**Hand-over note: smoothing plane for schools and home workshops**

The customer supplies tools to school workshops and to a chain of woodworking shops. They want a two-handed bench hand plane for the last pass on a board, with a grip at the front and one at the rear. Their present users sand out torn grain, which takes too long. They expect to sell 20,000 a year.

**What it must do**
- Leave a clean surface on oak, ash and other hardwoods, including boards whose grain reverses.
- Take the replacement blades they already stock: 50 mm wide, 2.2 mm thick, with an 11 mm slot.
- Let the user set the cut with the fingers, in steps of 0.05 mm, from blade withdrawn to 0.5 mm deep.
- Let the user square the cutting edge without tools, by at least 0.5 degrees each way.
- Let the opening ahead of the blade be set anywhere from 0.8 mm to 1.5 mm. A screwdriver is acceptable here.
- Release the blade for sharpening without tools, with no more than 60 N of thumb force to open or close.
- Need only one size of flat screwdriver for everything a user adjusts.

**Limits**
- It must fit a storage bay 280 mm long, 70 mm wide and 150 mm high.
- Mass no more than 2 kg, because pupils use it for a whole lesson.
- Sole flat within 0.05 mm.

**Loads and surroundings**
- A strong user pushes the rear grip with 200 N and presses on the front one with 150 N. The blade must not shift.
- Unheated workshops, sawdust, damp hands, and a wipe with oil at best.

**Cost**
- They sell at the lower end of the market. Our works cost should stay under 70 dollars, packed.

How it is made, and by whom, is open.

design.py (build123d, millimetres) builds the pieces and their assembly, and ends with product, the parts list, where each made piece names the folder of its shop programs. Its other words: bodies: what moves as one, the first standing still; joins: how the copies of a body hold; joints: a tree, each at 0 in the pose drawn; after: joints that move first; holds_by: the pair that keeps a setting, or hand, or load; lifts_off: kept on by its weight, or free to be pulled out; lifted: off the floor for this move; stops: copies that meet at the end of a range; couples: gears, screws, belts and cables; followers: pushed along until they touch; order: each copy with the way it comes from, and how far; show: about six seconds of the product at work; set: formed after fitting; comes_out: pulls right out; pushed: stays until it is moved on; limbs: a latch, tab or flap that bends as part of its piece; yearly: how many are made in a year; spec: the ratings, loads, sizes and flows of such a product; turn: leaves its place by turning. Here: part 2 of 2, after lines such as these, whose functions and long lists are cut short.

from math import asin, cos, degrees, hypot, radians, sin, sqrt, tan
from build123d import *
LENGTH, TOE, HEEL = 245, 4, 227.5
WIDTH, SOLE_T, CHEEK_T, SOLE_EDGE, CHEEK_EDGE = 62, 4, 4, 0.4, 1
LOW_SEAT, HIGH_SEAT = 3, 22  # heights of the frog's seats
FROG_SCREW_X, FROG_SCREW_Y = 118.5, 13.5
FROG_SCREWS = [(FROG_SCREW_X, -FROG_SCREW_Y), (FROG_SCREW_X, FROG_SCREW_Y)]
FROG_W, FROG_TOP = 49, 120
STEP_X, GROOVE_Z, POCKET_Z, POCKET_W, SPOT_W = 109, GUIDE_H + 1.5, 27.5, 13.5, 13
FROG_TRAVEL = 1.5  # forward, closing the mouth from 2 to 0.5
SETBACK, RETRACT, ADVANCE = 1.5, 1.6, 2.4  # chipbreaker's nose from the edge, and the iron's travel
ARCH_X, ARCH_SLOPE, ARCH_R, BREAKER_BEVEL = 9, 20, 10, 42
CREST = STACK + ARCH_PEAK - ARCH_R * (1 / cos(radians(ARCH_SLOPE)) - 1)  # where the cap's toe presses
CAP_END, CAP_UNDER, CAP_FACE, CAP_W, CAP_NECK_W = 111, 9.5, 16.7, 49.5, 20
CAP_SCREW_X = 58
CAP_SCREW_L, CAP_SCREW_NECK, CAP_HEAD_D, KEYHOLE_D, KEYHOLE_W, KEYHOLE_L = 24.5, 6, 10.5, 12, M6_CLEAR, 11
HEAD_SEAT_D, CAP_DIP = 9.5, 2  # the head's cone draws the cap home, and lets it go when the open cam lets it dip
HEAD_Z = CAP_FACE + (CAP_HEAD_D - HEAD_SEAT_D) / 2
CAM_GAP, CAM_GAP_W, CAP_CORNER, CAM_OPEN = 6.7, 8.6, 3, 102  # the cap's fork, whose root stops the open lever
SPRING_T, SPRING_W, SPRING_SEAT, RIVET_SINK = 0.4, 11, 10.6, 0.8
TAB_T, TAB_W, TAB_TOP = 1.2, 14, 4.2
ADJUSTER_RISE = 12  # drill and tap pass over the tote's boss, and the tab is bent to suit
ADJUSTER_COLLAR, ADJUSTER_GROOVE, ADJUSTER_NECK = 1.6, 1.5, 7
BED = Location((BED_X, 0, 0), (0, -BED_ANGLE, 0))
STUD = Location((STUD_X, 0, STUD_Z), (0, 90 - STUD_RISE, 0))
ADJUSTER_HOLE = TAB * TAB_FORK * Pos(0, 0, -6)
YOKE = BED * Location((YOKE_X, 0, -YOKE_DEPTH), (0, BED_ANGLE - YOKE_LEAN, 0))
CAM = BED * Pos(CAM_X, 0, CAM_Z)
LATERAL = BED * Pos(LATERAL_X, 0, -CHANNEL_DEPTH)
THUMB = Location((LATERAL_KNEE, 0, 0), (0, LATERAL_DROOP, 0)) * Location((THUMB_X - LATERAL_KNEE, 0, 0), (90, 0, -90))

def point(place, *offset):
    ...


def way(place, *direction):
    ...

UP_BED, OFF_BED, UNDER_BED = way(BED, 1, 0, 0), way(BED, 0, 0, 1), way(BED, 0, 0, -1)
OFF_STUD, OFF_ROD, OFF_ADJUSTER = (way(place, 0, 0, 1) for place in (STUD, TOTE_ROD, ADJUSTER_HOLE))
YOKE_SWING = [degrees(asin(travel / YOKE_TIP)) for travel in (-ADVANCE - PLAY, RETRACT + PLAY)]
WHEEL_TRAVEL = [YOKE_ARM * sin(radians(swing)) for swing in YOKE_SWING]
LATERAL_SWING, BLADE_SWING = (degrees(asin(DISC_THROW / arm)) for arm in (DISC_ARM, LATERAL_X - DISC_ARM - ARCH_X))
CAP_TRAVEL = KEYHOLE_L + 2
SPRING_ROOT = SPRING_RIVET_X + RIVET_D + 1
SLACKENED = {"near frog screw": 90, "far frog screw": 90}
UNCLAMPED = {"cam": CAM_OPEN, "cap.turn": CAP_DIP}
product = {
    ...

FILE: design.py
    "joints": [
        # frog screws are reached with cap and blade off, and then also come right out
        *[{"name": f"{side} frog screw", "type": "screw", "on": "frame", "moves": f"{side} screw", "at": [x, y, POCKET_Z],
           "axis": [0, 0, 1], "pitch": 1, "range": [0, 180]} for side, (x, y) in zip(("near", "far"), FROG_SCREWS)],
        # a 6 mm screwdriver passes beside the tote, 12 degrees off the adjusting screw's axis
        {"name": "mouth", "type": "screw", "on": "frame", "moves": "adjuster", "at": point(ADJUSTER_HOLE), "axis": way(ADJUSTER_HOLE, 0, 0, -1),
         "pitch": 1, "range": [0, 360 * (FROG_TRAVEL * cos(radians(ADJUSTER_RISE)) + (ADJUSTER_GROOVE - TAB_T) / 2)], "after": SLACKENED},
        {"name": "frog", "type": "slide", "on": "frame", "moves": "frog", "at": [FROG_SCREW_X, 0, HIGH_SEAT], "axis": [-1, 0, 0],
         "range": [0, FROG_TRAVEL], "after": SLACKENED, "holds_by": ["Washer-1", "Frog-1"]},
        {"name": "depth", "type": "screw", "on": "frog", "moves": "wheel", "at": point(STUD), "axis": OFF_STUD,
         "pitch": -1, "range": [360 * travel for travel in WHEEL_TRAVEL], "lifted": True},  # the edge comes out of the sole
        {"name": "yoke", "type": "hinge", "on": "frog", "moves": "yoke", "at": point(YOKE), "axis": [0, 1, 0], "range": YOKE_SWING},
        # the blade has no pivot: it slips under the clamp and turns about the cap's toe
        {"name": "blade", "type": "turn-slide", "on": "frog", "moves": "blade", "at": point(BED, ARCH_X, 0, 0), "axis": UP_BED,
         "about": OFF_BED, "range": {"slide": [-ADVANCE, RETRACT], "turn": [-BLADE_SWING, BLADE_SWING]},
         "holds_by": ["Leaf spring-1", "Chipbreaker-1"]},
        {"name": "lateral", "type": "hinge", "on": "frog", "moves": "lateral", "at": point(LATERAL), "axis": OFF_BED,
         "range": [-LATERAL_SWING, LATERAL_SWING]},
        # with the cam open the cap dips and only rests on the blade; a hand slides it up and lifts it off at the keyhole's wide end
        {"name": "cap", "type": "turn-slide", "on": "frog", "moves": "cap", "at": point(BED, ARCH_X, 0, CREST), "axis": UP_BED,
         "about": [0, 1, 0], "range": {"slide": [0, CAP_TRAVEL], "turn": [0, CAP_DIP]}, "after": UNCLAMPED,
         "holds_by": "hand", "lifts_off": True},
        {"name": "cam", "type": "hinge", "on": "cap", "moves": "cam", "at": point(CAM), "axis": [0, -1, 0], "range": [0, CAM_OPEN]},
        {"name": "tension", "type": "screw", "on": "frog", "moves": "cap screw", "at": point(BED, CAP_SCREW_X, 0, 0), "axis": OFF_BED,
         "pitch": 1, "range": [-360, 360 * (CAP_SCREW_L - HEAD_Z)], "after": UNCLAMPED, "comes_out": True},
    ],
    "limbs": [{"name": "spring", "of": "Leaf spring-1", "box": [[SPRING_ROOT, -SPRING_W, 0], [FROG_TOP, SPRING_W, CAP_FACE]],
               "at": point(BED, SPRING_ROOT, 0, SPRING_SEAT - SPRING_T / 2), "axis": [0, -1, 0], "range": [-1.1, 7.7]}],
    # the disc works as one round tooth in the iron's slot, at a nearly constant ratio
    "couples": [{"follows": "blade.turn", "drive": "lateral", "ratio": -BLADE_SWING / LATERAL_SWING,
                 "between": ["Iron-1", "Lateral disc-1"]}],
    "followers": [
        {"joint": "frog", "between": ["Frog tab-1", "Adjusting screw-1"], "pushed": True},
        {"joint": "yoke", "between": ["Yoke-1", "Depth wheel-1"], "pushed": True},
        {"joint": "blade.slide", "between": ["Chipbreaker-1", "Yoke-1"], "pushed": True},
        {"joint": "spring", "between": ["spring", "Cam lever-1"], "toward": 1},
    ],
    "stops": [
        *[{"joint": "frog", "at": at, "between": ["Frog-1", "Frog screw-1"]} for at in (0, FROG_TRAVEL)],
        *[{"joint": "blade.slide", "at": at, "between": ["Chipbreaker screw-1", "Frog-1"]} for at in (-ADVANCE, RETRACT)],
        *[{"joint": "lateral", "at": at, "between": ["Lateral disc-1", "Frog-1"]} for at in (-LATERAL_SWING, LATERAL_SWING)],
        *[{"joint": "cap.slide", "at": at, "between": ["Lever cap-1", "Cap screw-1"]} for at in (0, CAP_TRAVEL)],
        {"joint": "cam", "at": 0, "between": ["Cam lever-1", "spring"]},
        {"joint": "cam", "at": CAM_OPEN, "between": ["Cam lever-1", "Lever cap-1"]},
    ],
    "order": [
        {"put": ["Body-1"]},
        {"put": ["Adjusting screw-1"], "from": OFF_ADJUSTER, "travel": 15},
        {"put": ["Knob rod-1"], "from": [0, 0, 1], "travel": 20},
        {"put": ["Knob-1"], "from": [0, 0, 1], "travel": 70},
        {"put": ["Grip nut-1"], "from": [0, 0, 1], "travel": 20},
        {"put": ["Tote rod-1"], "from": OFF_ROD, "travel": 15},
        {"put": ["Tote-1"], "from": OFF_ROD, "travel": 100},
        {"put": ["Grip nut-2"], "from": OFF_ROD, "travel": 20},
        {"group": "lever", "steps": [
            {"put": ["Lateral lever-1"]},
            {"put": ["Lateral disc-1"], "from": OFF_BED, "travel": 10},
            {"put": ["Thumb tab-1"], "from": way(LATERAL * THUMB, 1, 0, 0), "travel": 10}]},
        {"group": "frog", "steps": [
            {"put": ["Frog-1"]},
            {"put": ["@lever"], "from": OFF_BED, "travel": 20},
            {"put": ["Lateral rivet-1"], "from": OFF_BED, "travel": 20},
            {"put": ["Frog tab-1"], "from": [1, 0, 0], "travel": 10},
            {"put": ["Tab screw-1"], "from": [1, 0, 0], "travel": 10},
            {"put": ["Yoke-1"], "from": UNDER_BED, "travel": 30},
            {"put": ["Pivot pin-1"], "from": [0, -1, 0], "travel": 40},
            # once fitted, with the blade out, the wheel screws off the stud and on again while the yoke swings back 56 degrees
            {"put": ["Depth wheel-1"], "path": [way(STUD, 6, 0, 0), way(BED, 0, 0, -30)]},
            {"put": ["Depth stud-1"], "from": OFF_STUD, "travel": 40}]},
        {"put": ["@frog"], "from": way(ADJUSTER_HOLE, -1, 0, 0), "travel": 50},
        {"put": ["Washer-1", "Washer-2"], "from": [0, 0, 1], "travel": 40},
        {"put": ["Frog screw-1", "Frog screw-2"], "from": [0, 0, 1], "travel": 50},
        {"group": "blade", "steps": [
            {"put": ["Iron-1"]},
            {"put": ["Chipbreaker-1"], "from": OFF_BED, "travel": 10},
            {"put": ["Chipbreaker screw-1"], "from": UNDER_BED, "travel": 10}]},
        {"put": ["@blade"], "path": [way(BED, 0, 0, 3.1), way(BED, 5, 0, 0), way(BED, 0, 0, 30)]},
        {"group": "cap", "steps": [
            {"put": ["Lever cap-1"]},
            {"put": ["Cam lever-1"], "from": UP_BED, "travel": 15},
            {"put": ["Cam pin-1"], "from": [0, 1, 0], "travel": 25},
            {"put": ["Leaf spring-1"], "from": UNDER_BED, "travel": 10},
            {"put": ["Spring rivet-1"], "from": UNDER_BED, "travel": 15}]},
        {"put": ["@cap"], "from": OFF_BED, "travel": 30},
        {"put": ["Cap screw-1"], "from": OFF_BED, "travel": 30},  # run down on the shut cap, which sets the clamp
    ],
    "show": [
        {"move": {"cam": CAM_OPEN}, "seconds": 0.8},
        {"move": {"cap.turn": CAP_DIP}, "seconds": 0.1},
        {"move": {"cap.slide": KEYHOLE_L}, "seconds": 0.4},
        {"move": {"cap.slide": 0}, "seconds": 0.4},
        {"move": {"cap.turn": 0}, "seconds": 0.1},
        {"move": {"cam": 0}, "seconds": 0.7},
        {"move": {"depth": 720}, "seconds": 0.9},
        {"move": {"depth": -720}, "seconds": 1.5},
        {"move": {"lateral": 14}, "seconds": 0.4},
        {"move": {"lateral": -14}, "seconds": 0.7},
        {"move": {"lateral": 0}, "seconds": 0.4},
    ],
    "spec": {
        "size": [LENGTH, WIDTH, 132],
        "grams": 1790,
        "work": [{"drive": "depth", "by": "finger", "out": "blade.slide", "travel": 3.5, "newtons": 180}],
        "loads": [{"on": "Tote-1", "newtons": 200, "way": [-1, 0, 0]}, {"on": "Knob-1", "newtons": 150, "way": [0, 0, -1]},
                  {"joint": "cam", "newtons": 100}, {"joint": "lateral", "newtons": 50}, {"joint": "depth", "newton_metres": 0.6}],
    },
}
